Physics teachers need a hand-driven source of high voltage to show charge separation, storage and sparks without mains supply. We want a Wimshurst machine for the classroom: two discs turned in opposite directions by a crank, two Leyden jars, and a spark gap between two terminals. Pupils should see every working part and recognise the instrument from their textbook.

The teacher sets the gap, chooses a weak or a strong spark, and turns the crank with one hand. Settings must stay put. Afterwards the jars must be emptied without touching live metal. The machine is carried between rooms and kept in a cupboard. It works indoors on a bench, at 15 to 30 °C, in ordinary room air and some dust.

We make school apparatus in small series. We have a general machine shop, sheet-metal and plastics work, joinery, finishing and an assembly room. Foundries, moulders, platers, glass processors, spring makers and fastener dealers supply us regularly.

| Item | Target or limit |
|---|---|
| Yearly volume | 300 |
| Cupboard space, gap closed | 450 mm wide, 300 mm deep, 420 mm high |
| Mass | at most 8 kg |
| Crank | 60 to 120 rpm, at most 15 N at the hand |
| Spark gap | set by hand from 0 to at least 50 mm |
| Spark strengths | at least two at any gap, chosen without tools |
| Highest voltage to allow for | 75 kV between terminals |
| Stored energy at that voltage | at most 350 mJ, for safety |
| Strongest spark, at 60 kV and 120 rpm | at least one every 3 s |
| Works cost | at most 400 dollars |

# The design

**What the hand and the voltage ask**

1. **Load cases.** The hand gives up to 15 N. On a 50 mm crank that is 750 Nmm. Each terminal stands up to 37.5 kV from the frame. I also allow a 10 N push on either band switch.

**Two discs in a cupboard**

2. **Disc size: 270 mm.** The crankshaft passes under the discs, so the axes are 144 mm apart: 135 for the disc, 6 for the sleeve on the shaft, 3 of air. With the crankshaft at 94 mm, the machine is 238 + 135 = 373 mm high. A 300 mm disc would make it 403 mm and still fit. But the collectors would then stand 15 mm past each end of a 320 mm base, or the base must grow. That adds about 0.4 kg for output I do not expect to need.

3. **Glass, 3 mm, toughened.** Acrylic is lighter, but it scratches when wiped and can warp in a sunny window, and the combs run only 2.5 mm from the foil. At 120 rpm the rim moves at 6.5 m/s. The stress is near ρv² = 2500 × 6.5² = 0.1 MPa, which is negligible. Each disc carries 16 aluminium foil sectors with round ends, which leak less than corners.

4. **Belts, one crossed.** A single gear pair over 144 mm at this ratio needs a 228 mm wheel, which would reach 20 mm below the table. Idlers would add cost and put metal near the foil. Two 4 mm round belts take their place. At 15 N on the crank each must pull 750 / (2 × 52) = 7 N; their grip at the fitted tension has yet to be tried. The pulley runs at 104 mm pitch diameter and the hub at 27 mm, so a disc makes 3.85 turns per crank turn. The belts slip if a disc is stopped. The pulley bosses face outward, which leaves about 14 mm between pulley and foil. A PVC sleeve covers the shaft below the discs.

5. **A spindle that cannot pinch.** The hubs' bushes run on a fixed 10 mm steel spindle. Its shoulders hold the uprights apart, so the thumb nuts clamp the frame and leave the rotors 0.4 mm of end play. The neutralizers sit on the next step, each pressed by a curved washer. Whether that holds them against the drag of the brushes isn't shown; its grip must be measured.

**Keeping 75 kV where it belongs**

6. **A PVC crossbar, 254 × 18 × 10 mm,** carries both poles. Wood takes up damp. Behind the bar, about 85 mm of PVC separates a jar rod from the iron upright. Each collector is a 3 mm brass wire bent round the disc rims. One end is hidden in a sleeve and the other in a loop, because bare ends spray charge.

7. **Terminals that swing.** Sliding rods need a clamp screw, which puts fingers on live metal. Instead each rod turns on a greased 12° cone drawn in by a spring. The spring gives 18.6 N/mm × 3.3 mm = 61 N. At friction 0.10 the cone holds 0.10 × 61 × 3.5 / sin 12° = about 103 Nmm, against 52 Nmm of electrode weight. Long PVC handles move the rods. The pivots are 236 mm apart and each tip ball's centre reaches 112.5 mm where 110 is needed, so the balls meet.

**A strong spark that stays safe**

8. **Jar wall: 3 mm.** Each jar has a short and a tall foil band. With C = 2πε₀ × 4.6 × L / ln(R/r), they give 52 and 129 pF. The two jars are in series, so at 75 kV the energy is ½ × 90.5 pF × (75 kV)² = 255 mJ, before edge effects. A 2 mm wall gives 391 mJ and fails.

9. **Choosing the strength.** The short band stands in a metal seat on the base. A leaning switch rod joins the tall band to the base when turned against it. That gives two strengths. A 10 N push at the ball, 76 mm up, puts 760 Nmm / 12 mm³ = 63 MPa on the switch's 5 mm journal; even soft brass bears about 120. Whether its curved washer keeps the switch as set needs a trial too. A bronze link on each collector post presses on the jar rod with about 2 N, so the handles always reach the jars. A lever there would also allow thin, frequent sparks, but one left up would leave a charged jar. Above roughly 19 kV a side the jar would charge across the 14 mm from rod to post anyway, so I give the thin sparks up.

**A base that is also a conductor**

10. **Hollow cast iron, 320 × 170 × 23 mm.** It joins both jar seats and both switches. Hands touch it, so a brass M6 screw at its rear left corner holds a lead to the room's earth, on metal left bare of paint. A wooden base would need wiring and would be lighter under the crank. A solid block would weigh about 1.2 dm³ × 7.2 = 8.6 kg, over the limit by itself. Walls of 5.5 mm and a 5 mm top bring it to about 2.4 kg. At 7.0 kg in all and friction 0.3, the machine resists 21 N before sliding.

**Making 300 a year**

Moulds for the plastic pieces would not pay at this volume and cost; foundry patterns do.

- Base, uprights, pulleys: sand-cast iron, machined and painted. They need draft, fillets and machining stock. Both uprights come from one pattern. The base has nine bosses under its threads and switch bearings.
- Spindle and crankshaft: turned free-cutting steel, journals ground.
- Hubs, posts, pivots, balls: turned brass, nickelled.
- Collectors, switches: bent from ductile brass wire, with bend radii of 1.5 diameters or more.
- Electrode rods, wired rod: drawn steel, threaded and nickelled.
- Neutralizers and crank: laser-cut mild steel.
- Handles, sleeves, lids: turned from PVC rod. The crossbar and rod eyes are sawn and drilled, and the bar's slots are milled. The crank grip is turned beech.
- Jar seats: turned aluminium. Sectors: blanked aluminium foil.
- Combs: laser-cut brass. Jar links: laser-cut phosphor bronze. Electrode springs: coiled spring steel.
- Bought: drilled glass discs, jars, foil tape, belt cord, brushes, screws, washers, dowels, earth lead, wire for the rod.

**Order of assembly**

1. Press the stop pins into the base; fit jar seats, switches and front upright.
2. Stick sectors on the discs and clamp each disc between hub and bush.
3. Enter the spindle with the front neutralizer, then the crankshaft with front pulley and sleeve.
4. Slide on both rotors and the rear pulley. Thread the belts round and weld them in place.
5. Add the rear neutralizer, rear upright and crank.
6. Line the jars, fit rods, corks and lids, and stand them in their seats.
7. Mount the crossbar; screw on the eyes that hold the jar rods upright.
8. Fit collectors with their links, posts, electrodes and handles. Screw on the earth lead and the wired rod. Set the brushes and oil the bearings.

**Check against the brief**

| Target | Verdict |
|---|---|
| 300 a year | met: every process above suits this number |
| Cupboard space | met: 407 wide, 257 deep, 373 mm high, balls together |
| 8 kg | met: 7.0 kg, or about 7.1 kg with earth lead and wired rod |
| 15 N at 60 to 120 rpm | to be tested: about 8 N estimated with oiled bearings |
| Gap 0 to 50 mm | met: 60 mm with both rods at 45° |
| Two strengths | to be tested: short band, or both bands; at wide gaps an open tall band may spray and blur the difference |
| 75 kV | to be tested |
| 350 mJ | to be tested: about 290 mJ estimated with edge effects |
| Spark every 3 s | to be tested: 60 kV × 90 pF = 5.4 µC, about 1 s at an estimated 5 µA |
| 400 dollars | not costed; served by the shared upright pattern, turned PVC, bent wire and standard fasteners |
| Carrying; room air and dust | to be tested: the jars only rest in their seats, steadied by their rods, and damp or dust lets charge leak |

Trade-offs I accept, and faults still open:

- Closed balls only even out the two jars, and an unequal rest stays against the base. A rod wired to the earth screw, with a PVC handle as long as the electrodes', therefore comes with the machine. The teacher closes the gap, then touches the closed balls with it. In the cupboard, rod and earth lead lie in the 300 − 257 = 43 mm left behind the machine. The model has the earth screw but neither of these two; they add about 0.1 kg, by estimate.
- With its switch open, a tall band floats near jar voltage and may spray. The switches are turned only once the balls are together. A band can keep a charge even then, so the call to empty the jars without touching live metal is still missed. A high-voltage resistor must drain each band to the base. Its voltage rating, its fit in the 64 mm between band and base, and its fixing have to be worked out; the model doesn't have it. In 129 pF × 1 GΩ = 0.13 s a band loses only 63% of its voltage, so the wired rod must stay on the closed balls for a full second.
- The belts bend tightly round the hubs and will wear; the cord's least pulley diameter must be checked against the 23 mm grooves. The bearings have no oil holes and take a drop at their open ends.
- The crank's grip turns on a shoulder screw with an M8 thread. An M6 one may work loose from about 9.5 N, by estimate, which is below the 15 N limit. Clamping force grows with the thread's stress area, so M8 should hold to 9.5 × 36.6 / 20.1 = 17 N. That is a small margin, so the first machine must be watched.
- With its earth lead left off, the base may take up a voltage against the room; how much is to be tested.
- The electrode post has only 1 mm of brass beside its M8 thread.
- The upright gets in the way of the hand driving the foot screws.
- The 6.5 mm electrode spring slightly overhangs its 6 mm washer.
- The jar links have bare 0.5 mm edges at jar voltage, which may spray; how much this takes from the longest sparks is to be tested.

Release waits for the drains, for a test of the weak spark with them, and for a trial of the crank grip at 15 N.

design.py (build123d, millimetres) builds the pieces and their assembly, and ends with product, the parts list, where each made piece names the folder of its shop programs. Its other words: bodies: what moves as one, the first standing still; joins: how the copies of a body hold; joints: a tree, each at 0 in the pose drawn; flexible: thin and springy; stops: copies that meet at the end of a range; couples: gears, screws, belts and cables; springs: their two ends; order: each copy with the way it comes from, and how far; show: about six seconds of the product at work; bends: pressed aside as the other moves; in_place: wound, tied or threaded where it sits; yearly: how many are made in a year; spec: the ratings, loads, sizes and flows of such a product. Part 1 of 2:

FILE: design.py
"""Wimshurst machine: two glass discs turn against each other and charge two Leyden jars."""
from math import acos, asin, atan2, cos, degrees, radians, sin, sqrt, tan

from build123d import *


# Base
BASE_L, BASE_W, BASE_H, BASE_CORNER, BASE_EDGE, BASE_SLOPE = 320, 170, 23, 20, 6, 9
ARCH_H, BASE_FOOT, ARCH_RAMP = 4, 24, 7
BASE_WALL, BASE_TOP, BASE_BOSS_D, BASE_BOSS_H = 5.5, 5, 15, 6  # hollow underside
EARTH, EARTH_SCREW = (-120, 60), (6, 12, 10, 3.9)  # ISO 1207; it holds the leads to the room's earth and to the discharge rod
DRAFT, CAST_FILLET, STOCK = 2, 3, 2  # of all castings

# Axes; a name that ends in _AT is a distance from the plane between the discs
MID_Y, SPINDLE_Z, CRANK_Z = 13, 238, 94
CENTRES = SPINDLE_Z - CRANK_Z
RUN, SLIP, SOLDER = 0.04, 0.1, 0.1  # play of a running fit, of a fit in PVC and of a soldered seat
SMALL_WASHER, M5_WASHER, M6_WASHER, M8_WASHER = (6, 2.7, 0.5), (10, 5.3, 1), (12, 6.4, 1.6), (16, 8.4, 1.6)  # ISO 7089
WAVE, LIGHT_GAP = 0.5, 0.9  # DIN 137 form A, drawn flat, and the gap in which it presses
SMALL_SCREW, SMALL_HOLE = (2.5, 8, 4.5, 1.8), 2.9  # ISO 1207: thread, length, head, head height

# Rotors
DISC_D, DISC_T, DISC_HOLE = 270, 3, 16  # thickness and hole
SECTORS, SECTOR_IN, SECTOR_OUT, SECTOR_NARROW, SECTOR_WIDE, FOIL = 16, 66, 128, 11, 17, 0.1
DISC_POSE = (3, -4)
HUB_D, HUB_ROOT, HUB_L, HUB_BORE, HUB_THREAD = 28, 23, 23, 10, 14  # bore and M14 x 1
SPACER, FLANGE_T, PAD_T, BUSH_L = (20, 10.5, 1), 1, 0.5, 29
PIN_HOLE, PIN_DEPTH, BUSH_PINS, HUB_PINS = 2.5, 2.5, 23, 20  # pairs of holes for pin spanners
THRUST = (14, 8.1, 1.2)  # DIN 988 ground support washer
BUSH_AT = SPACER[2] / 2
DISC_AT = BUSH_AT + FLANGE_T + PAD_T
SECTOR_AT = DISC_AT + DISC_T
HUB_AT = SECTOR_AT + PAD_T
SHOULDER_AT = BUSH_AT + BUSH_L + 0.2

# Neutralizers
ARM_R, ARM_T, ARM_EYE, ARM_WIDTHS, ARM_BOSS_L, ARM_SEAT = 117, 2, 13, (20, 17, 10, 7.5), 23, 8
ARM_POSE, ARM_LOW = (60, 42), (43.5, 2.5)  # turned lower, they meet a jar and a collector
ARM_AT = SHOULDER_AT + THRUST[2]
HOLDER_D, HOLDER_L, TUFT_D, TUFT_SEAT, TUFT_PRESS = 6, 16, 3, 5, 0.3

# Uprights
INNER_AT = ARM_AT + ARM_T + LIGHT_GAP
COLUMN_AT, BAR_AT = 50, 62
TONGUE_W, TONGUE_H = 10, 2.5  # across the front boss; it keys the crossbar
OUTER_AT = BAR_AT + TONGUE_H
COLUMN_T, COLUMN_LOW, COLUMN_TOP, BOSS_D = 14, 33, 24, 19
FOOT_L, FOOT_W, FOOT_H, FOOT_CORNER, RELIEF_L, RELIEF_H, RELIEF_R = 68, 26, 10, 6, 32, 3, 6
FOOT_SCREW, FOOT_HOLE, FOOT_SCREW_X, SEAT_PAD_D, SEAT_PAD_H = (6, 20, 10, 3.9), 6.6, 26, 11, 0.5  # ISO 1207
UPRIGHT_H, BEARING_H = SPINDLE_Z - BASE_H, CRANK_Z - BASE_H
SPINDLE_END, SHAFT_D, BLIND_DEPTH = 6, 8, 13

# Drive
PULLEY_D, PULLEY_ROOT, RIM_IN, RIM_W, BELT_D, BELT_AT = 106, 100, 91, 9, 4, 24
SPOKES, SPOKE_W, SPOKE_T, WINDOW_D, PULLEY_POSE = 6, 11, 8, 86, 17
HUB_PITCH, PULLEY_PITCH = (HUB_ROOT + BELT_D) / 2, (PULLEY_ROOT + BELT_D) / 2
PULLEY_BOSS_D, PULLEY_IN, PULLEY_OUT, PULLEY_SCREW = 20, 5, 14, 9  # the boss stands outward, away from the charged sectors
BEARING_AT = BELT_AT + PULLEY_OUT + 0.3
SHAFT_FLAT, SHAFT_FRONT, SHAFT_REAR = 3.3, 49, 87
SHAFT_SLEEVE = (12, SHAFT_D + SLIP, 2 * (BELT_AT - PULLEY_IN))  # spaces the pulleys and covers the shaft where the sectors pass
CRANK_R, CRANK_T, CRANK_HUB, CRANK_EYE = 50, 10, 20, 16
KNOB_D, KNOB_NECK, KNOB_L = 22, 16, 39.5
KNOB_SCREW = (10, 40, 8, 13, 16, 7, 5)  # ISO 7379: shoulder, thread and head, each across and long, and key
SET_SCREW, FLAT_L = (4, 6, 2), 6  # ISO 4026: thread, length, key
SHAFT_FLATS = (BELT_AT + PULLEY_SCREW, -BELT_AT - PULLEY_SCREW, CRANK_T / 2 - SHAFT_REAR)

# Crossbar and terminals
BAR_L, BAR_H, BAR_T = 254, 18, 10
BAR_BACK = MID_Y - BAR_AT
BAR_FRONT = BAR_BACK - BAR_T
NUT_D, NUT_L, NUT_RIM, NUT_WAIST, NUT_FOOT = 19, 13, 3.5, 13, 17
NUT_THREAD, NUT_GRIP, NUT_HOLE, SPINDLE_TIP = 5, 7, 10, 10
SPINDLE_FRONT, SPINDLE_REAR = BAR_AT + BAR_T + NUT_GRIP, OUTER_AT + NUT_GRIP
POST_X, POST_D, POST_L, POST_HEAD = 118, 10, 28.5, 2
POST_FOOT, POST_FOOT_L, POST_SPANNER = 13, 2.5, 11
KEY_W, KEY_DEPTH, KEY_RUN = 8, 3, 16  # slots in the back of the bar hold the collector posts by their flats
STUD, STUD_THREAD, STUD_HOLE = (6, 16, 8, 6), 11, 13  # M6 shank and M8 head, each across and long
STUD_SLOT = 1.5
FORK_D, FORK_AT, FORK_X, FORK_FRONT, FORK_REAR = 3, 17, 142, 50, 93
LOOP_R, LOOP_L, LOOP_ANGLE, LOOP_TIP = 5, 13, 45, 7
COMB_X, COMB_L, COMB_T, COMB_BACK, COMB_TEETH, COMB_GAP = 102, 18, 0.5, 3, 4, 2.5
COMB_H = FORK_AT - FORK_D / 2 - SECTOR_AT - FOIL - COMB_GAP
STEM_L = BAR_AT + KEY_DEPTH - FORK_AT
SLEEVE_D, SLEEVE_L, SLEEVE_X = 8.5, 36, 60

# Electrodes: the handles swing them, to set the gap and to bring the balls together, which evens out the two jars; the wired rod then empties them
PIVOT_BALL, PIVOT_COLLAR, PIVOT_COLLAR_L, PIVOT_NECK, PIVOT_REACH, PIVOT_GAP = 11, 9.5, 4, 7, 10, 0.5
CONE_D, CONE_L, CONE_ANGLE = 8.4, 7, 12  # the greased seat in the post: mouth, depth and half angle
SHANK_D, SHANK_HOLE, PIVOT_FLAT, CHAMBER_D, CHAMBER_L, CHAMBER_THREAD = 4, 10.5, 4.3, 6.8, 18.5, 8
SPRING_WIRE, SPRING_D, SPRING_COILS, SPRING_FREE, SPRING_L = 1.1, 6.5, 5, 12.8, 9.5
SHANK_L = POST_L + PIVOT_GAP - CHAMBER_L + SPRING_L
ROD_D, LARGE_BALL, SMALL_BALL, BALL_NECK = 4, 20, 16, 9
LARGE_BALL_R = 97
HANDLE_D, HANDLE_L, ELECTRODE_POSE = 10, 82, (35.5, 30.5)
HANDLE_GRIP, BALL_GRIP, BALL_HOLE, SPARE = 20, 5, 8, 3  # thread in a handle and a ball, a ball's hole, hole left over in a grip
LARGE_FLAT, SMALL_FLAT = (sqrt(d**2 - BALL_NECK**2) / 2 for d in (LARGE_BALL, SMALL_BALL))
ROD_BACK, ROD_TIP = PIVOT_FLAT + HANDLE_GRIP, LARGE_BALL_R + LARGE_FLAT + BALL_GRIP
PIVOT_MOUTH, LARGE_MOUTH = (sqrt(d**2 - ROD_D**2) / 2 for d in (PIVOT_BALL, LARGE_BALL))
ROD_PLAIN = (PIVOT_MOUTH, LARGE_BALL_R - LARGE_MOUTH)  # the threads end at these mouths, so rod and ball are screwed home

# Jar links: they join the jar rods to the collector posts at all times, so that the handles always reach the jars
LINK_T, LINK_W, LINK_L, LINK_EYE, LINK_RISE = 0.5, 5, 25, 15, 3  # bent 0.5 forward before fitting, drawn pressed back by the jar rod

# Leyden jars; heights count from the underside of the glass
JAR_X, JAR_H, JAR_LOW, JAR_TOP, JAR_WALL, JAR_FLOOR = 97, 180, 44, 55, 3, 3  # the wall limits the stored energy
SEAT_D, SEAT_BORE, SEAT_H, SEAT_FLOOR = 58, 48, 6, 3
SEAT_STEP = (44.6, 1.5)  # across and high; it centres the jar's foot
SEAT_SCREW, SEAT_HOLE, SEAT_SINK = (3, 8, 2, 6.72), 3.4, 7  # ISO 10642: thread, length, key, head
JAR_Z = BASE_H + SEAT_FLOOR + FOIL
BANDS = ((0, 32), (61, 126))
LININGS = ((JAR_FLOOR, BANDS[0][1]), BANDS[1])
CORK_T, LID_D, LID_T, LID_CROWN = 5, 67, 2.5, 2
CORK_TIGHT, SPIGOT_D, SPIGOT_L = (1, 0.4), 48, 4  # squeeze of a plug in its lining and on its rod
JAR_ROD_D, JAR_ROD_FOOT = 4, 8
JAR_ROD_TOP = SPINDLE_Z + 8 - JAR_Z  # behind the bar, just above the link
JAR_Y = BAR_BACK + 3
EYE_W, EYE_PITCH, EYE_HOLE = 8, 8, 4.2  # a square block on the back of the bar holds each rod: side, rod to screw, and bore
EYE_SCREW, EYE_SCREW_HOLE, EYE_TAP = (3, 14, 5.5, 3, 2.5), 3.4, 7.8  # ISO 4762: thread, length, head, head height, key; nylon, which can't spray beside the rod
LEAF_T, LEAF_W, LEAF_WING, LEAF_ANGLE, LEAF_BEND, LEAF_ZS = 0.3, 8, 12, 50, 1, (10, 70)

# Band switches: a leaning rod, turned until its ball touches the tall band; they are set only while the jars are empty
SWITCH_X, SWITCH_Y, SWITCH_Z, SWITCH_LEAN, SWITCH_KNEE, SWITCH_BEND, BALL_NUT_D = 126, -8, 76, 22, 15, 15, 12
SWITCH_SEAT, SWITCH_TAIL, SWITCH_BOSS_D = 18, 22, 13
SWITCH_D, COLLAR_D, COLLAR_T, DOWEL_D, DOWEL_L = 5, 9.5, 1.5, 4, 10  # rod, collar and stop pin
SOCKET_D, SOCKET_L = 6.8, 8
TAIL_THREAD, THIN_NUT = 5, 2.5
LUG_R, LUG_W, LUG_FILLET, STOP_H, STOP_HOLE = 9, 6, 3.5, 2.5, 3.99  # a lug on the collar meets a pin in the base as the ball touches
BALL_NUT_FLAT = sqrt(BALL_NUT_D**2 - (SWITCH_D + 2) ** 2) / 2
SWITCH_THROW = (SWITCH_Z - SWITCH_KNEE) * tan(radians(SWITCH_LEAN))
SWITCH_ARM = (SWITCH_Z - SWITCH_KNEE) / cos(radians(SWITCH_LEAN)) - BALL_NUT_FLAT + BALL_GRIP

PITCH = {2.5: 0.45, 3: 0.5, 4: 0.7, 5: 0.8, 6: 1, 8: 1.25, 14: 1}
UP = (Align.CENTER, Align.CENTER, Align.MIN)
DOWN = (Align.CENTER, Align.CENTER, Align.MAX)
FOOT_SCREWS = [(x, MID_Y + y) for y in (-COLUMN_AT, COLUMN_AT) for x in (-FOOT_SCREW_X, FOOT_SCREW_X)]
BOSSES = ((UPRIGHT_H, OUTER_AT), (UPRIGHT_H, INNER_AT), (BEARING_H, BEARING_AT))
JARS = [(x, JAR_Y) for x in (-JAR_X, JAR_X)]
SWITCHES = [(x, SWITCH_Y) for x in (-SWITCH_X, SWITCH_X)]
BAR_HOLES = (-POST_X, 0, POST_X)
EYE_SCREWS = [(s * (JAR_X + EYE_PITCH), (EYE_W - BAR_H) / 2) for s in (-1, 1)]


def jar_r(z):
    """Outside radius of the tapered glass at a height."""
    return (JAR_LOW + (JAR_TOP - JAR_LOW) * z / JAR_H) / 2


def lining_r(z):
    return jar_r(z) - JAR_WALL - FOIL


def rims(part, *heights):
    """The largest circular edge at each height."""
    circles = part.edges().filter_by(GeomType.CIRCLE)
    return [circles.filter_by_position(Axis.Z, z - 0.001, z + 0.001).sort_by(SortBy.RADIUS)[-1] for z in heights]


def bore(d, depth, at=Plane.XY):
    """A blind hole that runs along the plane's normal and ends in a drill point."""
    with BuildPart(at) as hole:
        Cylinder(d / 2, depth, align=UP)
        with Locations((0, 0, depth)):
            Cone(d / 2, 0, 0.18 * d, align=UP)
    return hole.part


def flats(across, length):
    """What is milled away to leave two flats that face along y, from z = 0 upward."""
    with BuildPart() as waste:
        with GridLocations(0, 2 * across, 1, 2):
            Box(3 * across, across, length, align=UP)
    return waste.part


def make_ring(outside, inside, thickness):
    with BuildPart() as ring:
        with BuildSketch():
            Circle(outside / 2)
            Circle(inside / 2, mode=Mode.SUBTRACT)
        extrude(amount=thickness)
    return ring.part


# ---- Frame


def base_block():
    with BuildPart() as base:
        with BuildSketch():
            RectangleRounded(BASE_L, BASE_W, BASE_CORNER)
        extrude(amount=BASE_H, taper=BASE_SLOPE)
        fillet(base.edges().group_by(Axis.Z)[-1], BASE_EDGE)
    return base.part


def base_casting():
    with BuildPart() as base:
        add(base_block())
        with BuildPart(mode=Mode.SUBTRACT) as hollow:
            with BuildSketch():
                RectangleRounded(BASE_L - 2 * BASE_WALL, BASE_W - 2 * BASE_WALL, BASE_CORNER - BASE_WALL)
            extrude(amount=BASE_H - BASE_TOP, taper=BASE_SLOPE)
            fillet(hollow.edges().group_by(Axis.Z)[-1], CAST_FILLET)
        for plane, span in ((Plane.XZ, BASE_L), (Plane.YZ, BASE_W)):
            with BuildSketch(plane):
                Trapezoid(span - 2 * BASE_FOOT, ARCH_H, degrees(atan2(ARCH_H, ARCH_RAMP)), align=(Align.CENTER, Align.MIN))
            extrude(amount=BASE_L, both=True, mode=Mode.SUBTRACT)
        for places, d, height in ((FOOT_SCREWS + JARS + [EARTH], BASE_BOSS_D, BASE_BOSS_H), (SWITCHES, SWITCH_BOSS_D, SWITCH_SEAT - BASE_TOP + STOCK)):
            with Locations(*[(x, y, BASE_H - BASE_TOP) for x, y in places]):
                Cone(d / 2 - 0.5, d / 2 + 0.5, height, align=DOWN)
            fillet(base.edges(Select.LAST).group_by(Axis.Z)[-1].filter_by(lambda e: e.is_closed), 2)
    return base.part


def make_base():
    with BuildPart() as base:
        add(base_casting())
        for places, d in ((FOOT_SCREWS, FOOT_SCREW[0]), (JARS, SEAT_SCREW[0]), (SWITCHES, SWITCH_D), (STOP_PINS, STOP_HOLE), ([EARTH], EARTH_SCREW[0])):
            with Locations(*[(x, y, BASE_H) for x, y in places]):
                Hole(d / 2)
        with Locations(*[(x, y, BASE_H - SWITCH_SEAT) for x, y in SWITCHES]):
            Cylinder(SWITCH_BOSS_D / 2 + 1, 2 * STOCK, align=DOWN, mode=Mode.SUBTRACT)
    return base.part


def upright_casting():
    """Sole toward -y, parting on z = 0, the discs' side toward -z; with stock on sole, screw pads and bosses."""
    with BuildPart() as upright:
        with BuildSketch():
            with Locations((0, FOOT_H)):
                Rectangle(FOOT_L, FOOT_H + STOCK, align=(Align.CENTER, Align.MAX))
        extrude(amount=FOOT_W / 2, taper=DRAFT / 1.5, both=True)
        fillet([e for e in upright.edges().filter_by(Axis.Y) if abs(e.center().Z) > 1], FOOT_CORNER)
        fillet([e for e in upright.edges() if e.center().Y > FOOT_H - 1 and abs(e.center().Z) > 1], 1.5)
        with BuildPart() as column:
            with BuildSketch():
                Polygon((-COLUMN_LOW / 2, FOOT_H / 2), (COLUMN_LOW / 2, FOOT_H / 2), (COLUMN_TOP / 2, UPRIGHT_H), (-COLUMN_TOP / 2, UPRIGHT_H), align=None)
                with Locations((0, UPRIGHT_H)):
                    Circle(COLUMN_TOP / 2)
            extrude(amount=COLUMN_T / 2, taper=DRAFT, both=True)
            fillet([e for z in (0, -1) for e in column.edges().group_by(Axis.Z)[z] if e.center().Y > FOOT_H], 2)
        root = upright.edges().filter_by_position(Axis.Y, FOOT_H - 0.5, FOOT_H + 0.5)
        fillet([e for e in root if abs(e.center().X) < COLUMN_LOW / 2 + 1 and abs(e.center().Z) < FOOT_W / 3], CAST_FILLET)
        with Locations(*[Pos(x, FOOT_H - 1) * Rot(-90, 0, 0) for x in (-FOOT_SCREW_X, FOOT_SCREW_X)]):
            Cone(SEAT_PAD_D / 2 + 0.5, SEAT_PAD_D / 2, 1 + SEAT_PAD_H + STOCK / 2, align=UP)
        for y, at in BOSSES:
            with BuildSketch():
                with Locations((0, y)):
                    Circle(BOSS_D / 2)
            extrude(amount=abs(at - COLUMN_AT) + STOCK, dir=(0, 0, at - COLUMN_AT), taper=DRAFT)
        fillet([e for e in upright.edges(Select.LAST) if abs(e.center().Z + COLUMN_T / 2) < 0.01], 2)
    return upright.part


def machined_upright():
    with BuildPart() as upright:
        add(upright_casting())
        split(bisect_by=Plane.XZ, keep=Keep.BOTTOM)
        for y, at in BOSSES:
            with Locations((0, y, at - COLUMN_AT)):
                Cylinder(BOSS_D, 2 * STOCK, align=UP if at > COLUMN_AT else DOWN, mode=Mode.SUBTRACT)
        with Locations(*[Pos(x, FOOT_H + SEAT_PAD_H) * Rot(-90, 0, 0) for x in (-FOOT_SCREW_X, FOOT_SCREW_X)]):
            Cylinder(SEAT_PAD_D / 2 + 0.5, STOCK, align=UP, mode=Mode.SUBTRACT)
            Hole(FOOT_HOLE / 2)
        with BuildSketch():
            with Locations((0, RELIEF_H)):
                RectangleRounded(RELIEF_L, 3 * RELIEF_R, RELIEF_R, align=(Align.CENTER, Align.MAX))
        extrude(amount=FOOT_W, both=True, mode=Mode.SUBTRACT)
        with Locations((0, UPRIGHT_H)):
            Hole(SPINDLE_END / 2)
    return upright.part


def make_front_upright():
    with BuildPart() as upright:
        add(machined_upright())
        add(bore(SHAFT_D, BLIND_DEPTH, Plane((0, BEARING_H, BEARING_AT - COLUMN_AT))), mode=Mode.SUBTRACT)
        with Locations((0, UPRIGHT_H, BAR_AT - COLUMN_AT)):
            add(flats(TONGUE_W - SLIP, TONGUE_H), mode=Mode.SUBTRACT)
    return upright.part


def make_rear_upright():
    with BuildPart() as upright:
        add(machined_upright())
        with Locations((0, BEARING_H)):
            Hole(SHAFT_D / 2)
    return upright.part


def make_spindle():
    """Hubs run on the middle, oiled at the gaps by the thrust washers; neutralizers and uprights sit on the next steps, and both tips are M5."""
    with BuildPart() as spindle:
        Cylinder((HUB_BORE - RUN) / 2, 2 * SHOULDER_AT)
        Cylinder(ARM_SEAT / 2, 2 * INNER_AT)
        for d, short in ((SPINDLE_END - RUN, SPINDLE_TIP), (NUT_THREAD, 0)):
            with Locations((0, 0, short - SPINDLE_REAR)):
                Cylinder(d / 2, SPINDLE_FRONT + SPINDLE_REAR - 2 * short, align=UP)
        chamfer(rims(spindle, SPINDLE_FRONT, -SPINDLE_REAR), 0.6)
    return spindle.part


def make_thumb_nut():
    with BuildPart() as nut:
        Cylinder(NUT_FOOT / 2, NUT_RIM, align=UP)
        Cylinder(NUT_WAIST / 2, NUT_L, align=UP)
        with Locations((0, 0, NUT_L)):
            Cylinder(NUT_D / 2, NUT_RIM, align=DOWN)
        chamfer(rims(nut, 0, NUT_L), 0.5)
        add(bore(NUT_THREAD, NUT_HOLE), mode=Mode.SUBTRACT)
    return nut.part


def bar_slots():
    """In the back of the bar: one for the upright's tongue, and one out of each end for a collector post."""
    with BuildSketch() as slots:
        SlotCenterToCenter(BOSS_D, TONGUE_W)
        with GridLocations(BAR_L, 0, 2, 1):
            SlotOverall(2 * KEY_RUN, KEY_W)
    return slots.sketch


def make_crossbar():
    with BuildPart() as bar:
        Box(BAR_L, BAR_H, BAR_T, align=UP)
        extrude(bar_slots(), amount=KEY_DEPTH, mode=Mode.SUBTRACT)
        with Locations(*[(x, 0) for x in BAR_HOLES]):
            Hole((STUD[0] + 0.2) / 2)
        with Locations(*EYE_SCREWS):
            add(bore(EYE_SCREW[0], EYE_TAP), mode=Mode.SUBTRACT)
    return bar.part

# ---- Rotors and neutralizers


def make_sector():
    with BuildPart() as sector:
        with BuildSketch():
            inner, outer = SECTOR_IN + SECTOR_NARROW / 2, SECTOR_OUT - SECTOR_WIDE / 2
            lean = asin((SECTOR_WIDE - SECTOR_NARROW) / 2 / (outer - inner))
            a, b = ((x - w / 2 * sin(lean), w / 2 * cos(lean)) for x, w in ((inner, SECTOR_NARROW), (outer, SECTOR_WIDE)))
            with BuildLine():
                Line(a, b)
                mirror(about=Plane.XZ)
                ThreePointArc(a, (SECTOR_IN, 0), (a[0], -a[1]))
                ThreePointArc(b, (SECTOR_OUT, 0), (b[0], -b[1]))
            make_face()
        extrude(amount=FOIL, dir=(0, 0, 1))
    return sector.part

def make_hub_bush():
    with BuildPart() as bush:
        Cylinder(HUB_D / 2, FLANGE_T, align=UP)
        Cylinder(HUB_THREAD / 2, BUSH_L, align=UP)
        chamfer(rims(bush, BUSH_L), 0.7)
        Hole(HUB_BORE / 2)
        with PolarLocations(BUSH_PINS / 2, 2):
            Hole(PIN_HOLE / 2)
    return bush.part


def belt_groove(root_d, z):
    """The room that a round belt takes, open outward."""
    with BuildPart() as groove:
        with BuildSketch(Plane.XZ):
            with Locations((root_d / 2, z)):
                SlotOverall(3 * BELT_D, BELT_D, align=(Align.MIN, Align.CENTER))
        revolve(axis=Axis.Z)
    return groove.part


def make_hub():
    """Screws onto the bush and clamps the glass between two soft washers; a jig centres the glass while the shellac sets."""
    with BuildPart() as hub:
        Cylinder(HUB_D / 2, HUB_L, align=UP)
        chamfer(rims(hub, 0, HUB_L), 0.5)
        add(belt_groove(HUB_ROOT, BELT_AT - HUB_AT), mode=Mode.SUBTRACT)
        Hole(HUB_THREAD / 2)
        with Locations(*[Pos(s * HUB_PINS / 2, 0, HUB_L) * Rot(180, 0, 0) for s in (-1, 1)]):
            add(bore(PIN_HOLE, PIN_DEPTH), mode=Mode.SUBTRACT)
    return hub.part


def make_disc_washer():
    return make_ring(HUB_D, HUB_THREAD + 0.3, PAD_T)


def make_neutralizer():
    middle, shoulder, root, tip = (w / 2 for w in ARM_WIDTHS)
    with BuildPart() as arm:
        with BuildSketch() as outline:
            Polygon((0, 0), (ARM_R, 0), (ARM_R, tip), (ARM_BOSS_L, root), (ARM_BOSS_L, shoulder), (0, middle), align=None)
            fillet(outline.vertices().sort_by(Axis.Y)[-2], 3)
            mirror(about=Plane.XZ)
            mirror(about=Plane.YZ)
            with GridLocations(2 * ARM_R, 0, 2, 1):
                Circle(ARM_EYE / 2)
                Circle(SMALL_HOLE / 2, mode=Mode.SUBTRACT)
            Circle((ARM_SEAT + 0.2) / 2, mode=Mode.SUBTRACT)
        extrude(amount=ARM_T)
    return arm.part


def make_brush_holder():
    with BuildPart() as holder:
        Cylinder(HOLDER_D / 2, HOLDER_L, align=UP)
        chamfer(rims(holder, 0, HOLDER_L), 0.3)
        Hole(SMALL_SCREW[0] / 2)
        add(bore(TUFT_D + SOLDER, TUFT_SEAT), mode=Mode.SUBTRACT)
    return holder.part


def make_brush():
    """A tuft of tinsel that spreads from its ferrule and sweeps the sectors."""
    # The strands are 13 long, bend over and trail, which takes up the wobble of the disc; their bent ends are left off
    reach = ARM_AT - HOLDER_L - SECTOR_AT + TUFT_PRESS
    with BuildPart() as brush:
        Cylinder(TUFT_D / 2, TUFT_SEAT, align=UP)
        for k in range(6):
            with BuildSketch():
                with Locations(Rot(0, 0, 60 * k) * Pos(0.9, 0)):
                    Circle(0.3)
            way = Vector(3, 0, -reach).rotate(Axis.Z, 60 * k)
            extrude(amount=way.length, dir=way)
    return brush.part


# ---- Drive


def pulley_casting():
    """Parting on z = 0, the discs' side toward +z; with stock round the rim and on both ends of the boss."""
    with BuildSketch() as windows:
        Circle(WINDOW_D / 2)
        with PolarLocations(0, SPOKES // 2, angular_range=180):
            Rectangle(PULLEY_D, SPOKE_W, mode=Mode.SUBTRACT)
        fillet(windows.vertices(), CAST_FILLET)
    with BuildPart() as pulley:
        with BuildSketch():
            Circle(PULLEY_D / 2)
            add(windows.sketch, mode=Mode.SUBTRACT)
        extrude(amount=SPOKE_T / 2, both=True)
        fillet([e for z in (0, -1) for wire in pulley.faces().sort_by(Axis.Z)[z].inner_wires() for e in wire.edges()], SPOKE_T / 2 - 0.2)
        with BuildSketch(Plane.XZ):
            outer, inner, boss, w = PULLEY_D / 2 + STOCK, RIM_IN / 2, PULLEY_BOSS_D / 2, RIM_W / 2
            Polygon((inner - 1, 0), (inner, -w), (outer - 0.2, -w), (outer, 0), (outer - 0.2, w), (inner, w), align=None)
            Polygon((0, -PULLEY_OUT - STOCK), (boss, -PULLEY_OUT - STOCK), (boss + 0.5, 0), (boss, PULLEY_IN + STOCK), (0, PULLEY_IN + STOCK), align=None)
        revolve(axis=Axis.Z)
    return pulley.part


def make_pulley():
    with BuildPart() as pulley:
        add(pulley_casting())
        with Locations((0, 0, -PULLEY_OUT)):
            Cylinder(PULLEY_D / 2, PULLEY_IN + PULLEY_OUT, align=UP, mode=Mode.INTERSECT)
        add(belt_groove(PULLEY_ROOT, 0), mode=Mode.SUBTRACT)
        Hole(SHAFT_D / 2)
        with Locations(Pos(0, 0, -PULLEY_SCREW) * Rot(-90, 0, 0)):
            Cylinder(SET_SCREW[0] / 2, PULLEY_BOSS_D, align=UP, mode=Mode.SUBTRACT)
    return pulley.part


def make_crankshaft():
    with BuildPart() as shaft:
        with Locations((0, 0, -SHAFT_REAR)):
            Cylinder((SHAFT_D - RUN) / 2, SHAFT_REAR + SHAFT_FRONT, rotation=(0, 0, 90), align=UP)
        chamfer(rims(shaft, SHAFT_FRONT, -SHAFT_REAR), 0.5)
        with Locations(*[(0, SHAFT_FLAT, z) for z in SHAFT_FLATS]):
            Box(SHAFT_D, SHAFT_D, FLAT_L, align=(Align.CENTER, Align.MIN, Align.CENTER), mode=Mode.SUBTRACT)
    return shaft.part


def make_shaft_sleeve():
    return make_ring(*SHAFT_SLEEVE)


def crank_outline():
    with BuildSketch() as outline:
        Polygon((-CRANK_HUB / 3, 0), (-CRANK_EYE / 3, -CRANK_R), (CRANK_EYE / 3, -CRANK_R), (CRANK_HUB / 3, 0), align=None)
        Circle(CRANK_HUB / 2)
        with Locations((0, -CRANK_R)):
            Circle(CRANK_EYE / 2)
        fillet([v for v in outline.vertices() if -CRANK_R + 1 < v.Y < -1], CRANK_T)
    return outline.sketch


def make_crank():
    with BuildPart() as crank:
        extrude(crank_outline(), amount=CRANK_T)
        Hole(SHAFT_D / 2)
        with Locations((0, -CRANK_R)):
            Hole(KNOB_SCREW[2] / 2)
        with Locations(Pos(0, 0, CRANK_T / 2) * Rot(-90, 0, 0)):
            Cylinder(SET_SCREW[0] / 2, CRANK_HUB, align=UP, mode=Mode.SUBTRACT)
    return crank.part


def make_crank_grip():
    with BuildPart() as grip:
        Cone(KNOB_NECK / 2, KNOB_D / 2, KNOB_L, align=UP)
        fillet(rims(grip, KNOB_L), 3)
        Hole((KNOB_SCREW[0] + 0.5) / 2)
    return grip.part


def belt_lean(crossed):
    return asin((PULLEY_PITCH + (HUB_PITCH if crossed else -HUB_PITCH)) / CENTRES)


def make_belt(crossed):
    """Hub at the origin, pulley below it; the strands of the crossed belt pass each other."""
    lean, small = belt_lean(crossed), -HUB_PITCH if crossed else HUB_PITCH
    top = [Vector(s * small * cos(lean), small * sin(lean)) for s in (-1, 1)]
    low = [Vector(s * PULLEY_PITCH * cos(lean), PULLEY_PITCH * sin(lean) - CENTRES) for s in (-1, 1)]
    with BuildPart() as belt:
        with BuildLine() as path:
            ThreePointArc(top[0], (0, HUB_PITCH), top[1])
            ThreePointArc(low[0], (0, -CENTRES - PULLEY_PITCH), low[1])
            for s, a, b in zip((-1, 1), top, low):
                if crossed:
                    crossing = Vector(0, small / sin(lean), s * (BELT_D / 2 + 0.1))
                    Spline(a, crossing, tangents=(b - a, b - a))
                    Spline(crossing, b, tangents=(b - a, b - a))
                else:
                    Line(a, b)
        with BuildSketch(Plane(path.wire() @ 0, z_dir=path.wire() % 0)):
            Circle(BELT_D / 2)
        sweep(path=path.wire())
    return belt.part


# ---- Collectors and electrodes


def make_collector():
    """A fork round the rims of both discs. Its front leg ends in M3; the rear one is curled into a loop, which hides its end from the charge."""
    with BuildPart() as fork:
        with BuildLine():
            front = Line((FORK_FRONT, -FORK_AT), (FORK_X, -FORK_AT))
            bow = JernArc(front @ 1, front % 1, FORK_AT, 180)
            rear = Line(bow @ 1, (FORK_REAR, FORK_AT))
            curl = JernArc(rear @ 1, rear % 1, LOOP_R, -180)
            back = PolarLine(curl @ 1, LOOP_L, 0)
            knee = JernArc(back @ 1, back % 1, LOOP_R, -LOOP_ANGLE)
            PolarLine(knee @ 1, LOOP_TIP, -LOOP_ANGLE)
        with BuildSketch(Plane.YZ.offset(FORK_FRONT)):
            with Locations((-FORK_AT, 0)):
                Circle(FORK_D / 2)
        sweep()
        chamfer(fork.faces().filter_by(GeomType.PLANE).edges(), 0.5)
    return fork.part


def make_collector_comb():
    """Its back is soldered along a leg of the fork, and its teeth point at the sectors."""
    pitch = COMB_L / COMB_TEETH
    with BuildPart() as comb:
        with BuildSketch():
            Rectangle(COMB_L, COMB_BACK, align=(Align.CENTER, Align.MIN))
            with GridLocations(pitch, 0, COMB_TEETH, 1):
                Polygon((-pitch / 2, COMB_BACK), (pitch / 2, COMB_BACK), (0.1, COMB_H), (-0.1, COMB_H), align=None)
        extrude(amount=COMB_T)
    return comb.part


def make_collector_post():
    with BuildPart() as post:
        Cylinder(POST_D / 2, STEM_L + POST_HEAD, align=UP)
        with Locations((0, 0, STEM_L + POST_HEAD)):
            Sphere(POST_D / 2, arc_size1=0, align=UP)
        add(bore(STUD[0], STUD_HOLE), mode=Mode.SUBTRACT)
        add(flats(KEY_W - SLIP, KEY_DEPTH + 0.5), mode=Mode.SUBTRACT)
        with Locations(Pos(0, 0, STEM_L) * Rot(0, 90, 0)):
            Cylinder((FORK_D + SOLDER) / 2, 2 * POST_D, mode=Mode.SUBTRACT)
    return post.part


def make_stud():
    """Draws the collector post into its slot; the electrode post screws onto its threaded head."""
    d, length, head, height = STUD
    with BuildPart() as stud:
        Cylinder(d / 2, length, align=DOWN)
        Cylinder(head / 2, height, align=UP)
        chamfer(rims(stud, -length, height), 0.7)
        with Locations((0, 0, height)):
            Box(head, STUD_SLOT, 2 * STUD_SLOT, mode=Mode.SUBTRACT)
    return stud.part


def cone_r(depth):
    """Radius of the pivot's seat at a depth in the post."""
    return CONE_D / 2 - depth * tan(radians(CONE_ANGLE))


def make_electrode_post():
    """The spring's chamber is tapped M8 from behind; the pivot's seat is in front."""
    with BuildPart() as post:
        Cylinder(POST_FOOT / 2, POST_FOOT_L, align=UP)
        Cylinder(POST_D / 2, POST_L, align=UP)
        add(flats(POST_SPANNER, POST_FOOT_L), mode=Mode.SUBTRACT)
        Cylinder(STUD[2] / 2, CHAMBER_THREAD, align=UP, mode=Mode.SUBTRACT)
        Cylinder(CHAMBER_D / 2, CHAMBER_L, align=UP, mode=Mode.SUBTRACT)
        with Locations((0, 0, POST_L)):
            Cone(cone_r(CONE_L), cone_r(0), CONE_L, align=DOWN, mode=Mode.SUBTRACT)
        Hole((SHANK_D + 0.2) / 2)
    return post.part


def make_electrode_spring():
    return make_ring(SPRING_D, SPRING_D - 2 * SPRING_WIRE, SPRING_L)


def make_electrode_pivot():
    """A washer, screwed tight on the shank's end, carries the spring that draws the cone into its seat: friction with nothing to adjust."""
    with BuildPart() as pivot:
        Cylinder(PIVOT_COLLAR / 2, PIVOT_COLLAR_L, align=UP)
        Cylinder(PIVOT_NECK / 2, PIVOT_REACH, align=UP)
        with Locations((0, 0, PIVOT_REACH)):
            Sphere(PIVOT_BALL / 2)
        Cone(cone_r(CONE_L - PIVOT_GAP), cone_r(-PIVOT_GAP), CONE_L, align=DOWN)
        Cylinder(SHANK_D / 2, SHANK_L, align=DOWN)
        add(bore(SMALL_SCREW[0], SHANK_HOLE, Plane.XY.offset(-SHANK_L)), mode=Mode.SUBTRACT)
        with Locations(Pos(-PIVOT_FLAT, 0, PIVOT_REACH) * Rot(0, 90, 0)):
            Cylinder(PIVOT_BALL / 2, PIVOT_BALL, align=DOWN, mode=Mode.SUBTRACT)
            Cylinder(ROD_D / 2, PIVOT_BALL, align=UP, mode=Mode.SUBTRACT)
    return pivot.part


def make_electrode_rod():
    with BuildPart() as rod:
        with Locations((0, 0, -ROD_BACK)):
            Cylinder(ROD_D / 2, ROD_BACK + ROD_TIP, align=UP)
        chamfer(rims(rod, -ROD_BACK, ROD_TIP), 0.5)
    return rod.part


def make_ball(d, flat, thread, depth):
    """A ball with a flat on z = 0, tapped from there."""
    with BuildPart() as ball:
        with Locations((0, 0, flat)):
            Sphere(d / 2)
        split(bisect_by=Plane.XY)
        add(bore(thread, depth), mode=Mode.SUBTRACT)
    return ball.part


def make_large_ball():
    return make_ball(LARGE_BALL, LARGE_FLAT, ROD_D, LARGE_BALL)


def make_small_ball():
    return make_ball(SMALL_BALL, SMALL_FLAT, ROD_D, BALL_HOLE)


def make_ball_nut():
    """Tips a band switch."""
    return make_ball(BALL_NUT_D, BALL_NUT_FLAT, SWITCH_D, BALL_HOLE)


def make_insulator(d, length, thread, depth):
    with BuildPart() as grip:
        Cylinder(d / 2, length, align=UP)
        fillet(rims(grip, 0, length), 0.8)
        add(bore(thread, depth + SPARE), mode=Mode.SUBTRACT)
    return grip.part


def make_handle():
    return make_insulator(HANDLE_D, HANDLE_L, ROD_D, HANDLE_GRIP)


def make_collector_sleeve():
    return make_insulator(SLEEVE_D, SLEEVE_L, FORK_D, SLEEVE_X - FORK_FRONT)


def bent_rod(d, bend, *corners):
    with BuildPart() as rod:
        with BuildLine() as path:
            FilletPolyline(*corners, radius=bend)
        with BuildSketch(Plane(corners[0], z_dir=Vector(corners[1]) - Vector(corners[0]))):
            Circle(d / 2)
        sweep(path=path.wire())
    return rod.part


def make_jar_link():
    """Spring strip, soldered round the collector post; its arm presses on the jar rod from behind, above the rod's eye."""
    with BuildPart() as link:
        with BuildSketch():
            Circle(LINK_EYE / 2)
            with Locations((0, LINK_RISE)):
                SlotOverall(LINK_L, LINK_W, align=(Align.MIN, Align.CENTER))
            Circle((POST_D + SOLDER) / 2, mode=Mode.SUBTRACT)
        extrude(amount=LINK_T / 2, both=True)
    return link.part


def collar_outline():
    with BuildSketch() as outline:
        Rectangle(2 * LUG_R, LUG_W, align=(Align.MIN, Align.CENTER))
        Circle(LUG_R, mode=Mode.INTERSECT)
        Circle(COLLAR_D / 2)
        fillet([v for v in outline.vertices() if 0 < v.X < COLLAR_D / 2], LUG_FILLET)
    return outline.sketch


def make_switch_pivot():
    """The rod is soldered in its socket, leaning over the lug; its long journal runs in the base."""
    with BuildPart() as pivot:
        extrude(collar_outline(), amount=COLLAR_T)
        Cylinder(SOCKET_D / 2, SOCKET_L, align=UP)
        Cylinder((SWITCH_D - RUN) / 2, SWITCH_TAIL, align=DOWN)
        chamfer(rims(pivot, -SWITCH_TAIL), 0.5)
        add(bore(SWITCH_D + SOLDER, SOCKET_L - COLLAR_T, Plane((0, 0, SOCKET_L), z_dir=(0, 0, -1))), mode=Mode.SUBTRACT)
    return pivot.part


def make_band_switch():
    tip = Vector(0, 0, SWITCH_KNEE) + Vector(0, 0, SWITCH_ARM).rotate(Axis.Y, SWITCH_LEAN)
    return bent_rod(SWITCH_D, SWITCH_BEND, (0, 0, COLLAR_T), (0, 0, SWITCH_KNEE), tuple(tip))


# ---- Leyden jars


def make_jar():
    with BuildPart() as jar:
        Cone(jar_r(0), jar_r(JAR_H), JAR_H, align=UP)
        with Locations((0, 0, JAR_FLOOR)):
            Cone(jar_r(JAR_FLOOR) - JAR_WALL, jar_r(JAR_H) - JAR_WALL, JAR_H - JAR_FLOOR, align=UP, mode=Mode.SUBTRACT)
    return jar.part


def make_foil(span, inside=False):
    """A turn of foil on the taper of the glass; the lowest is folded under the jar, onto its seat."""
    # Its ends lap at the back; drawn as a closed ring
    low, high = ((lining_r if inside else jar_r)(z) for z in span)
    with BuildPart() as foil:
        with BuildSketch(Plane.XZ):
            Polygon((low, span[0]), (low + FOIL, span[0]), (high + FOIL, span[1]), (high, span[1]), align=None)
            if span[0] == 0:
                with Locations((low + FOIL, 0)):
                    Rectangle(8, FOIL, align=Align.MAX)
        revolve(axis=Axis.Z)
    return foil.part


def make_plug(n):
    """Cork, a little larger than the mouth of its lining, and tight on the rod."""
    return make_ring(round(2 * lining_r(BANDS[n][1]) + CORK_TIGHT[0], 1), JAR_ROD_D - CORK_TIGHT[1], CORK_T)


def leaf_half(n):
    """Half the flat middle of a contact spring whose tips reach the lining."""
    a, r = radians(LEAF_ANGLE), LEAF_BEND + LEAF_T
    return lining_r(LEAF_ZS[n] + r * (1 - cos(a)) + LEAF_WING * sin(a)) - r * sin(a) - LEAF_WING * cos(a)


def make_contact_spring(n):
    """Soldered on the jar rod; its wings spring outward against the lining."""
    knee = Axis((leaf_half(n), 0, LEAF_BEND + LEAF_T), (0, -1, 0))
    wing = Plane(Pos(knee.position) * Rot(0, -LEAF_ANGLE, 0) * Pos(0, 0, -LEAF_BEND - LEAF_T))
    with BuildPart() as leaf:
        Box(leaf_half(n), LEAF_W, LEAF_T, align=(Align.MIN, Align.CENTER, Align.MIN))
        revolve(leaf.faces().sort_by(Axis.X)[-1], knee, LEAF_ANGLE)
        with BuildSketch(wing):
            SlotOverall(2 * LEAF_WING, LEAF_W)
            split(bisect_by=Plane.YZ)
        extrude(amount=LEAF_T)
        mirror(about=Plane.YZ)
        Hole((JAR_ROD_D + SOLDER) / 2)
    return leaf.part

def make_jar_rod():
    """Runs through its eye and ends in a dome behind the crossbar; the link presses on it between the two."""
    with BuildPart() as rod:
        with Locations((0, 0, JAR_ROD_TOP - JAR_ROD_D / 2)):
            Cylinder(JAR_ROD_D / 2, JAR_ROD_TOP - JAR_ROD_D / 2 - JAR_ROD_FOOT, align=DOWN)
            Sphere(JAR_ROD_D / 2, arc_size1=0, align=UP)
    return rod.part


def make_rod_eye():
    """Screwed to the back of the crossbar, it holds a jar upright by the top of its rod."""
    with BuildPart() as eye:
        with Locations((-EYE_PITCH / 2, 0)):
            Box(EYE_PITCH + EYE_W, EYE_W, EYE_W, align=UP)
        Hole(EYE_SCREW_HOLE / 2)
        with Locations(Pos(-EYE_PITCH, 0, JAR_Y - BAR_BACK) * Rot(90, 0, 0)):
            Hole(EYE_HOLE / 2)
    return eye.part


def make_lid():
    with BuildPart() as lid:
        with BuildSketch(Plane.XZ) as section:
            with BuildLine():
                Polyline((0, LID_T + LID_CROWN), (0, -SPIGOT_L), (SPIGOT_D / 2, -SPIGOT_L), (SPIGOT_D / 2, 0), (LID_D / 2, 0), (LID_D / 2, LID_T))
                TangentArc((0, LID_T + LID_CROWN), (LID_D / 2, LID_T), tangent=(1, 0))
            make_face()
            fillet(section.vertices().group_by(Axis.X)[-1], 1)
        revolve(axis=Axis.Z)
        Hole((JAR_ROD_D + 0.2) / 2)
    return lid.part


def make_jar_seat():
    with BuildPart() as seat:
        Cylinder(SEAT_D / 2, SEAT_H, align=UP)
        with Locations((0, 0, SEAT_FLOOR)):
            Cylinder(SEAT_BORE / 2, SEAT_H, align=UP, mode=Mode.SUBTRACT)
            CounterSinkHole(SEAT_HOLE / 2, SEAT_SINK / 2, counter_sink_angle=90)
        fillet(seat.edges().group_by(Axis.Z)[-1], 2.2)
        with Locations((0, 0, SEAT_FLOOR)):
            add(make_ring((SEAT_D + SEAT_BORE) / 2, *SEAT_STEP))
    return seat.part


# ---- Standard parts


def make_slotted_screw(d, length, head, height):
    with BuildPart() as screw:
        Cylinder(head / 2, height, align=UP)
        fillet(rims(screw, height), head / 20)
        Cylinder(d / 2, length, align=DOWN)
        with Locations((0, 0, height)):
            Box(head, d / 4, 0.85 * height, mode=Mode.SUBTRACT)
    return screw.part


def make_socket_screw(d, length, key, head=0):
    """A set screw, or with a head a countersunk screw."""
    with BuildPart() as screw:
        Cylinder(d / 2, length, align=DOWN)
        chamfer(rims(screw, -length), 0.12 * d)
        if head:
            Cone(d / 2, head / 2, (head - d) / 2, align=DOWN)
        with BuildSketch():
            RegularPolygon(key / 2, 6, major_radius=False)
        extrude(amount=-0.6 * key, mode=Mode.SUBTRACT)
    return screw.part

def make_cap_screw(d, length, head, height, key):
    with BuildPart() as screw:
        Cylinder(d / 2, length, align=DOWN)
        Cylinder(head / 2, height, align=UP)
        with BuildSketch(Plane.XY.offset(height)):
            RegularPolygon(key / 2, 6, major_radius=False)
        extrude(amount=-0.6 * key, mode=Mode.SUBTRACT)
    return screw.part


def make_shoulder_screw(d, length, thread, tail, head, height, key):
    with BuildPart() as screw:
        Cylinder(thread / 2, tail, align=DOWN)
        Cylinder(d / 2, length, align=UP)
        with Locations((0, 0, length)):
            Cylinder(head / 2, height, align=UP)
        with BuildSketch(screw.faces().sort_by(Axis.Z)[-1]):
            RegularPolygon(key / 2, 6, major_radius=False)
        extrude(amount=-0.8 * key, mode=Mode.SUBTRACT)
    return screw.part


def make_nut(height):
    """M5."""
    with BuildPart() as nut:
        with BuildSketch():
            RegularPolygon(4, 6, major_radius=False)
        extrude(amount=height)
        Cylinder(2.5, 6, align=UP, mode=Mode.SUBTRACT)
    return nut.part


def make_dowel():
    with BuildPart() as dowel:
        Cylinder(DOWEL_D / 2, DOWEL_L, align=UP)
        chamfer(rims(dowel, 0, DOWEL_L), 0.3)
    return dowel.part


# ---- Places: the first of a pair is the front or the left one


def up(z):
    return Pos(0, 0, z)


FACING, FLIP = Rot(90, 0, 0), Rot(180, 0, 0)
sides = [Pos(0, MID_Y) * Rot(0, 0, a) for a in (0, 180)]
ends = [side * up(SPINDLE_Z) * FACING for side in sides]
rotors = [end * Rot(0, 0, a) for end, a in zip(ends, DISC_POSE)]
arms = [end * Rot(0, 0, a) for end, a in zip(ends, ARM_POSE)]
eyes = [arm * Pos(x, 0, ARM_AT) for arm in arms for x in (ARM_R, -ARM_R)]
shaft = sides[0] * up(CRANK_Z) * FACING * Rot(0, 0, PULLEY_POSE)
shaft_ends = [shaft, shaft * Rot(0, 180, 0)]
crank = shaft_ends[1] * up(SHAFT_REAR - CRANK_T)
knob = crank * Pos(0, -CRANK_R, CRANK_T)
forks = [Pos(0, MID_Y, SPINDLE_Z) * Rot(0, a, 0) for a in (180, 0)]
posts = [Pos(x, BAR_FRONT, SPINDLE_Z) * FACING for x in (-POST_X, POST_X)]
pivots = [post * up(WAVE + POST_L + PIVOT_GAP) * Rot(0, 0, a) for post, a in zip(posts, (ELECTRODE_POSE[0], 180 - ELECTRODE_POSE[1]))]
rods = [pivot * up(PIVOT_REACH) * Rot(0, 90, 0) for pivot in pivots]
links = [Pos(x, JAR_Y + (JAR_ROD_D + LINK_T) / 2, SPINDLE_Z) * FACING * Rot(0, a, 0) for x, a in zip((-POST_X, POST_X), (0, 180))]
rod_eyes = [ends[0] * Pos(x, y, BAR_AT) * FLIP * Rot(0, 0, a) for (x, y), a in zip(EYE_SCREWS, (180, 0))]
jars = [Pos(x, y, JAR_Z) * Rot(0, 0, a) for (x, y), a in zip(JARS, (0, 180))]
to_jar = Vector(SWITCH_X - JAR_X, JAR_Y - SWITCH_Y)
touch = jar_r(BASE_H + SWITCH_Z - JAR_Z) + FOIL + BALL_NUT_D / 2
SWITCH_SWING = degrees(acos((to_jar.length**2 + SWITCH_THROW**2 - touch**2) / (2 * to_jar.length * SWITCH_THROW)))
bearing = degrees(atan2(to_jar.Y, to_jar.X))
switches = [Pos(x, y, BASE_H) * Rot(0, 0, a - SWITCH_SWING) for (x, y), a in zip(SWITCHES, (bearing, 180 - bearing))]
STOP_R = (LUG_W + DOWEL_D) / 2 / sin(radians(SWITCH_SWING))  # on the line to the jar, one pin ends the swing both ways
STOP_PINS = [(x + s * STOP_R * cos(radians(bearing)), y + STOP_R * sin(radians(bearing))) for (x, y), s in zip(SWITCHES, (1, -1))]
switch_tips = [switch * Pos(SWITCH_THROW, 0, SWITCH_Z) * Rot(0, SWITCH_LEAN, 0) * up(-BALL_NUT_FLAT) for switch in switches]

if __name__ == "__main__":
    sector, comb, pad = make_sector(), make_collector_comb(), make_disc_washer()
    set_screw, small_screw, wave = make_socket_screw(*SET_SCREW), make_slotted_screw(*SMALL_SCREW), make_ring(*M5_WASHER[:2], WAVE)
    assembly = Compound(children=[
        Location() * make_base(),  # Base-1
        sides[0] * Pos(0, -COLUMN_AT, BASE_H) * FACING * make_front_upright(),  # Front upright-1
        sides[1] * Pos(0, -COLUMN_AT, BASE_H) * FACING * make_rear_upright(),  # Rear upright-1
        *[Pos(x, y, BASE_H + FOOT_H + SEAT_PAD_H) * Rot(0, 0, -2 * x) * make_slotted_screw(*FOOT_SCREW) for x, y in FOOT_SCREWS],  # Foot screw
        Pos(*EARTH, BASE_H) * make_slotted_screw(*EARTH_SCREW),  # Earth screw-1
        ends[0] * make_spindle(),  # Spindle-1
        ends[0] * up(BAR_AT) * make_crossbar(),  # Crossbar-1
        *[end * up(at) * make_thumb_nut() for end, at in zip(ends, (BAR_AT + BAR_T, OUTER_AT))],  # Thumb nut
        ends[0] * up(-BUSH_AT) * make_ring(*SPACER),  # Spacer-1
        *[rotor * up(BUSH_AT) * make_hub_bush() for rotor in rotors],  # Hub bush
        *[rotor * up(at) * pad for rotor in rotors for at in (DISC_AT - PAD_T, SECTOR_AT)],  # Disc washer
        *[rotor * up(DISC_AT) * make_ring(DISC_D, DISC_HOLE, DISC_T) for rotor in rotors],  # Glass disc
        *[rotor * up(SECTOR_AT) * Rot(0, 0, 360 / SECTORS * k) * sector for rotor in rotors for k in range(SECTORS)],  # Sector
        *[rotor * up(HUB_AT) * make_hub() for rotor in rotors],  # Hub
        *[end * up(SHOULDER_AT) * make_ring(*THRUST) for end in ends],  # Thrust washer
        *[arm * up(ARM_AT) * make_neutralizer() for arm in arms],  # Neutralizer
        *[end * up(ARM_AT + ARM_T) * make_ring(*M8_WASHER[:2], WAVE) for end in ends],  # Neutralizer spring
        *[eye * up(-HOLDER_L) * make_brush_holder() for eye in eyes],  # Brush holder
        *[eye * up(-HOLDER_L) * make_brush() for eye in eyes],  # Brush
        *[eye * up(ARM_T) * small_screw for eye in eyes],  # Brush screw
        shaft * make_crankshaft(),  # Crankshaft-1
        shaft * up(PULLEY_IN - BELT_AT) * make_shaft_sleeve(),  # Shaft sleeve-1
        *[end * up(BELT_AT) * Rot(0, 180, 0) * make_pulley() for end in shaft_ends],  # Pulley
        crank * make_crank(),  # Crank-1
        *[shaft * Pos(0, SHAFT_FLAT + SET_SCREW[1], z) * Rot(-90, 0, 0) * set_screw for z in SHAFT_FLATS],  # Set screw
        knob * make_ring(*M8_WASHER),  # Grip washer-1
        knob * up(M8_WASHER[2] + 0.25) * make_crank_grip(),  # Crank grip-1
        knob * up(M8_WASHER[2]) * make_shoulder_screw(*KNOB_SCREW),  # Grip screw-1
        ends[0] * up(BELT_AT) * make_belt(False),  # Open belt-1
        ends[1] * up(BELT_AT) * make_belt(True),  # Crossed belt-1
        *[fork * make_collector() for fork in forks],  # Collector
        *[fork * Pos(COMB_X, 0, -COMB_T / 2) * Rot(0, 0, a) * Pos(0, FORK_D / 2 - FORK_AT) * comb for fork in forks for a in (0, 180)],  # Collector comb
        *[fork * Pos(SLEEVE_X, -FORK_AT) * Rot(0, -90, 0) * make_collector_sleeve() for fork in forks],  # Collector sleeve
        *[post * up(KEY_DEPTH - BAR_T) * FLIP * make_collector_post() for post in posts],  # Collector post
        *[post * make_ring(*M6_WASHER[:2], WAVE) for post in posts],  # Post spring
        *[post * up(WAVE) * make_stud() for post in posts],  # Stud
        *[post * up(WAVE) * make_electrode_post() for post in posts],  # Electrode post
        *[pivot * up(-SHANK_L) * make_electrode_spring() for pivot in pivots],  # Electrode spring
        *[pivot * up(-SHANK_L) * FLIP * make_ring(*SMALL_WASHER) for pivot in pivots],  # Pivot washer
        *[pivot * up(-SHANK_L - SMALL_WASHER[2]) * FLIP * small_screw for pivot in pivots],  # Pivot screw
        *[pivot * make_electrode_pivot() for pivot in pivots],  # Electrode pivot
        *[rod * make_electrode_rod() for rod in rods],  # Electrode rod
        *[rod * up(LARGE_BALL_R + LARGE_FLAT) * FLIP * make_large_ball() for rod in rods],  # Large ball
        *[rod * up(LARGE_BALL_R + LARGE_FLAT) * make_small_ball() for rod in rods],  # Small ball
        *[rod * up(-PIVOT_FLAT) * FLIP * make_handle() for rod in rods],  # Handle
        *[link * make_jar_link() for link in links],  # Jar link
        *[switch * make_switch_pivot() for switch in switches],  # Switch pivot
        *[switch * make_band_switch() for switch in switches],  # Band switch
        *[tip * make_ball_nut() for tip in switch_tips],  # Ball nut
        *[Pos(x, y, BASE_H - SWITCH_SEAT) * FLIP * wave for x, y in SWITCHES],  # Switch spring
        *[switch * up(-SWITCH_SEAT - LIGHT_GAP) * FLIP * make_nut(THIN_NUT) for switch in switches],  # Switch nut
        *[Pos(x, y, BASE_H + STOP_H - DOWEL_L) * make_dowel() for x, y in STOP_PINS],  # Stop pin
        *[jar * up(BASE_H - JAR_Z) * make_jar_seat() for jar in jars],  # Jar seat
        *[jar * up((SEAT_SCREW[3] - SEAT_SINK) / 2 - FOIL) * make_socket_screw(*SEAT_SCREW) for jar in jars],  # Seat screw
        *[jar * make_jar() for jar in jars],  # Jar
        *[jar * make_foil(BANDS[0]) for jar in jars],  # Short band
        *[jar * make_foil(BANDS[1]) for jar in jars],  # Tall band
        *[jar * make_foil(LININGS[0], True) for jar in jars],  # Short lining
        *[jar * make_foil(LININGS[1], True) for jar in jars],  # Tall lining
        *[jar * up(BANDS[0][1] - CORK_T) * make_plug(0) for jar in jars],  # Lower plug
        *[jar * up(BANDS[1][1] - CORK_T) * make_plug(1) for jar in jars],  # Upper plug
        *[jar * up(LEAF_ZS[0]) * make_contact_spring(0) for jar in jars],  # Lower contact spring
        *[jar * up(LEAF_ZS[1]) * make_contact_spring(1) for jar in jars],  # Upper contact spring
        *[jar * make_jar_rod() for jar in jars],  # Jar rod
        *[jar * up(JAR_H) * make_lid() for jar in jars],  # Lid
        *[eye * make_rod_eye() for eye in rod_eyes],  # Rod eye
        *[eye * up(EYE_W) * make_cap_screw(*EYE_SCREW) for eye in rod_eyes],  # Eye screw
    ])


def copies(name, *numbers):
    return [f"{name}-{n}" for n in numbers]


def each(n, *names):
    """The copies on side n, 1 or 2, of pieces that come in pairs."""
    return [f"{name}-{n}" for name in names]


def share(name, count, n):
    """The copies on side n of a piece that has count on each side."""
    return copies(name, *range(count * (n - 1) + 1, count * n + 1))


def put(names, way, travel):
    return {"put": names, "from": way, "travel": travel}


def axis(place, local=(0, 0, 1)):
    """A direction of a placed piece, in the product's frame."""
    return list((place * Pos(local)).position - place.position)
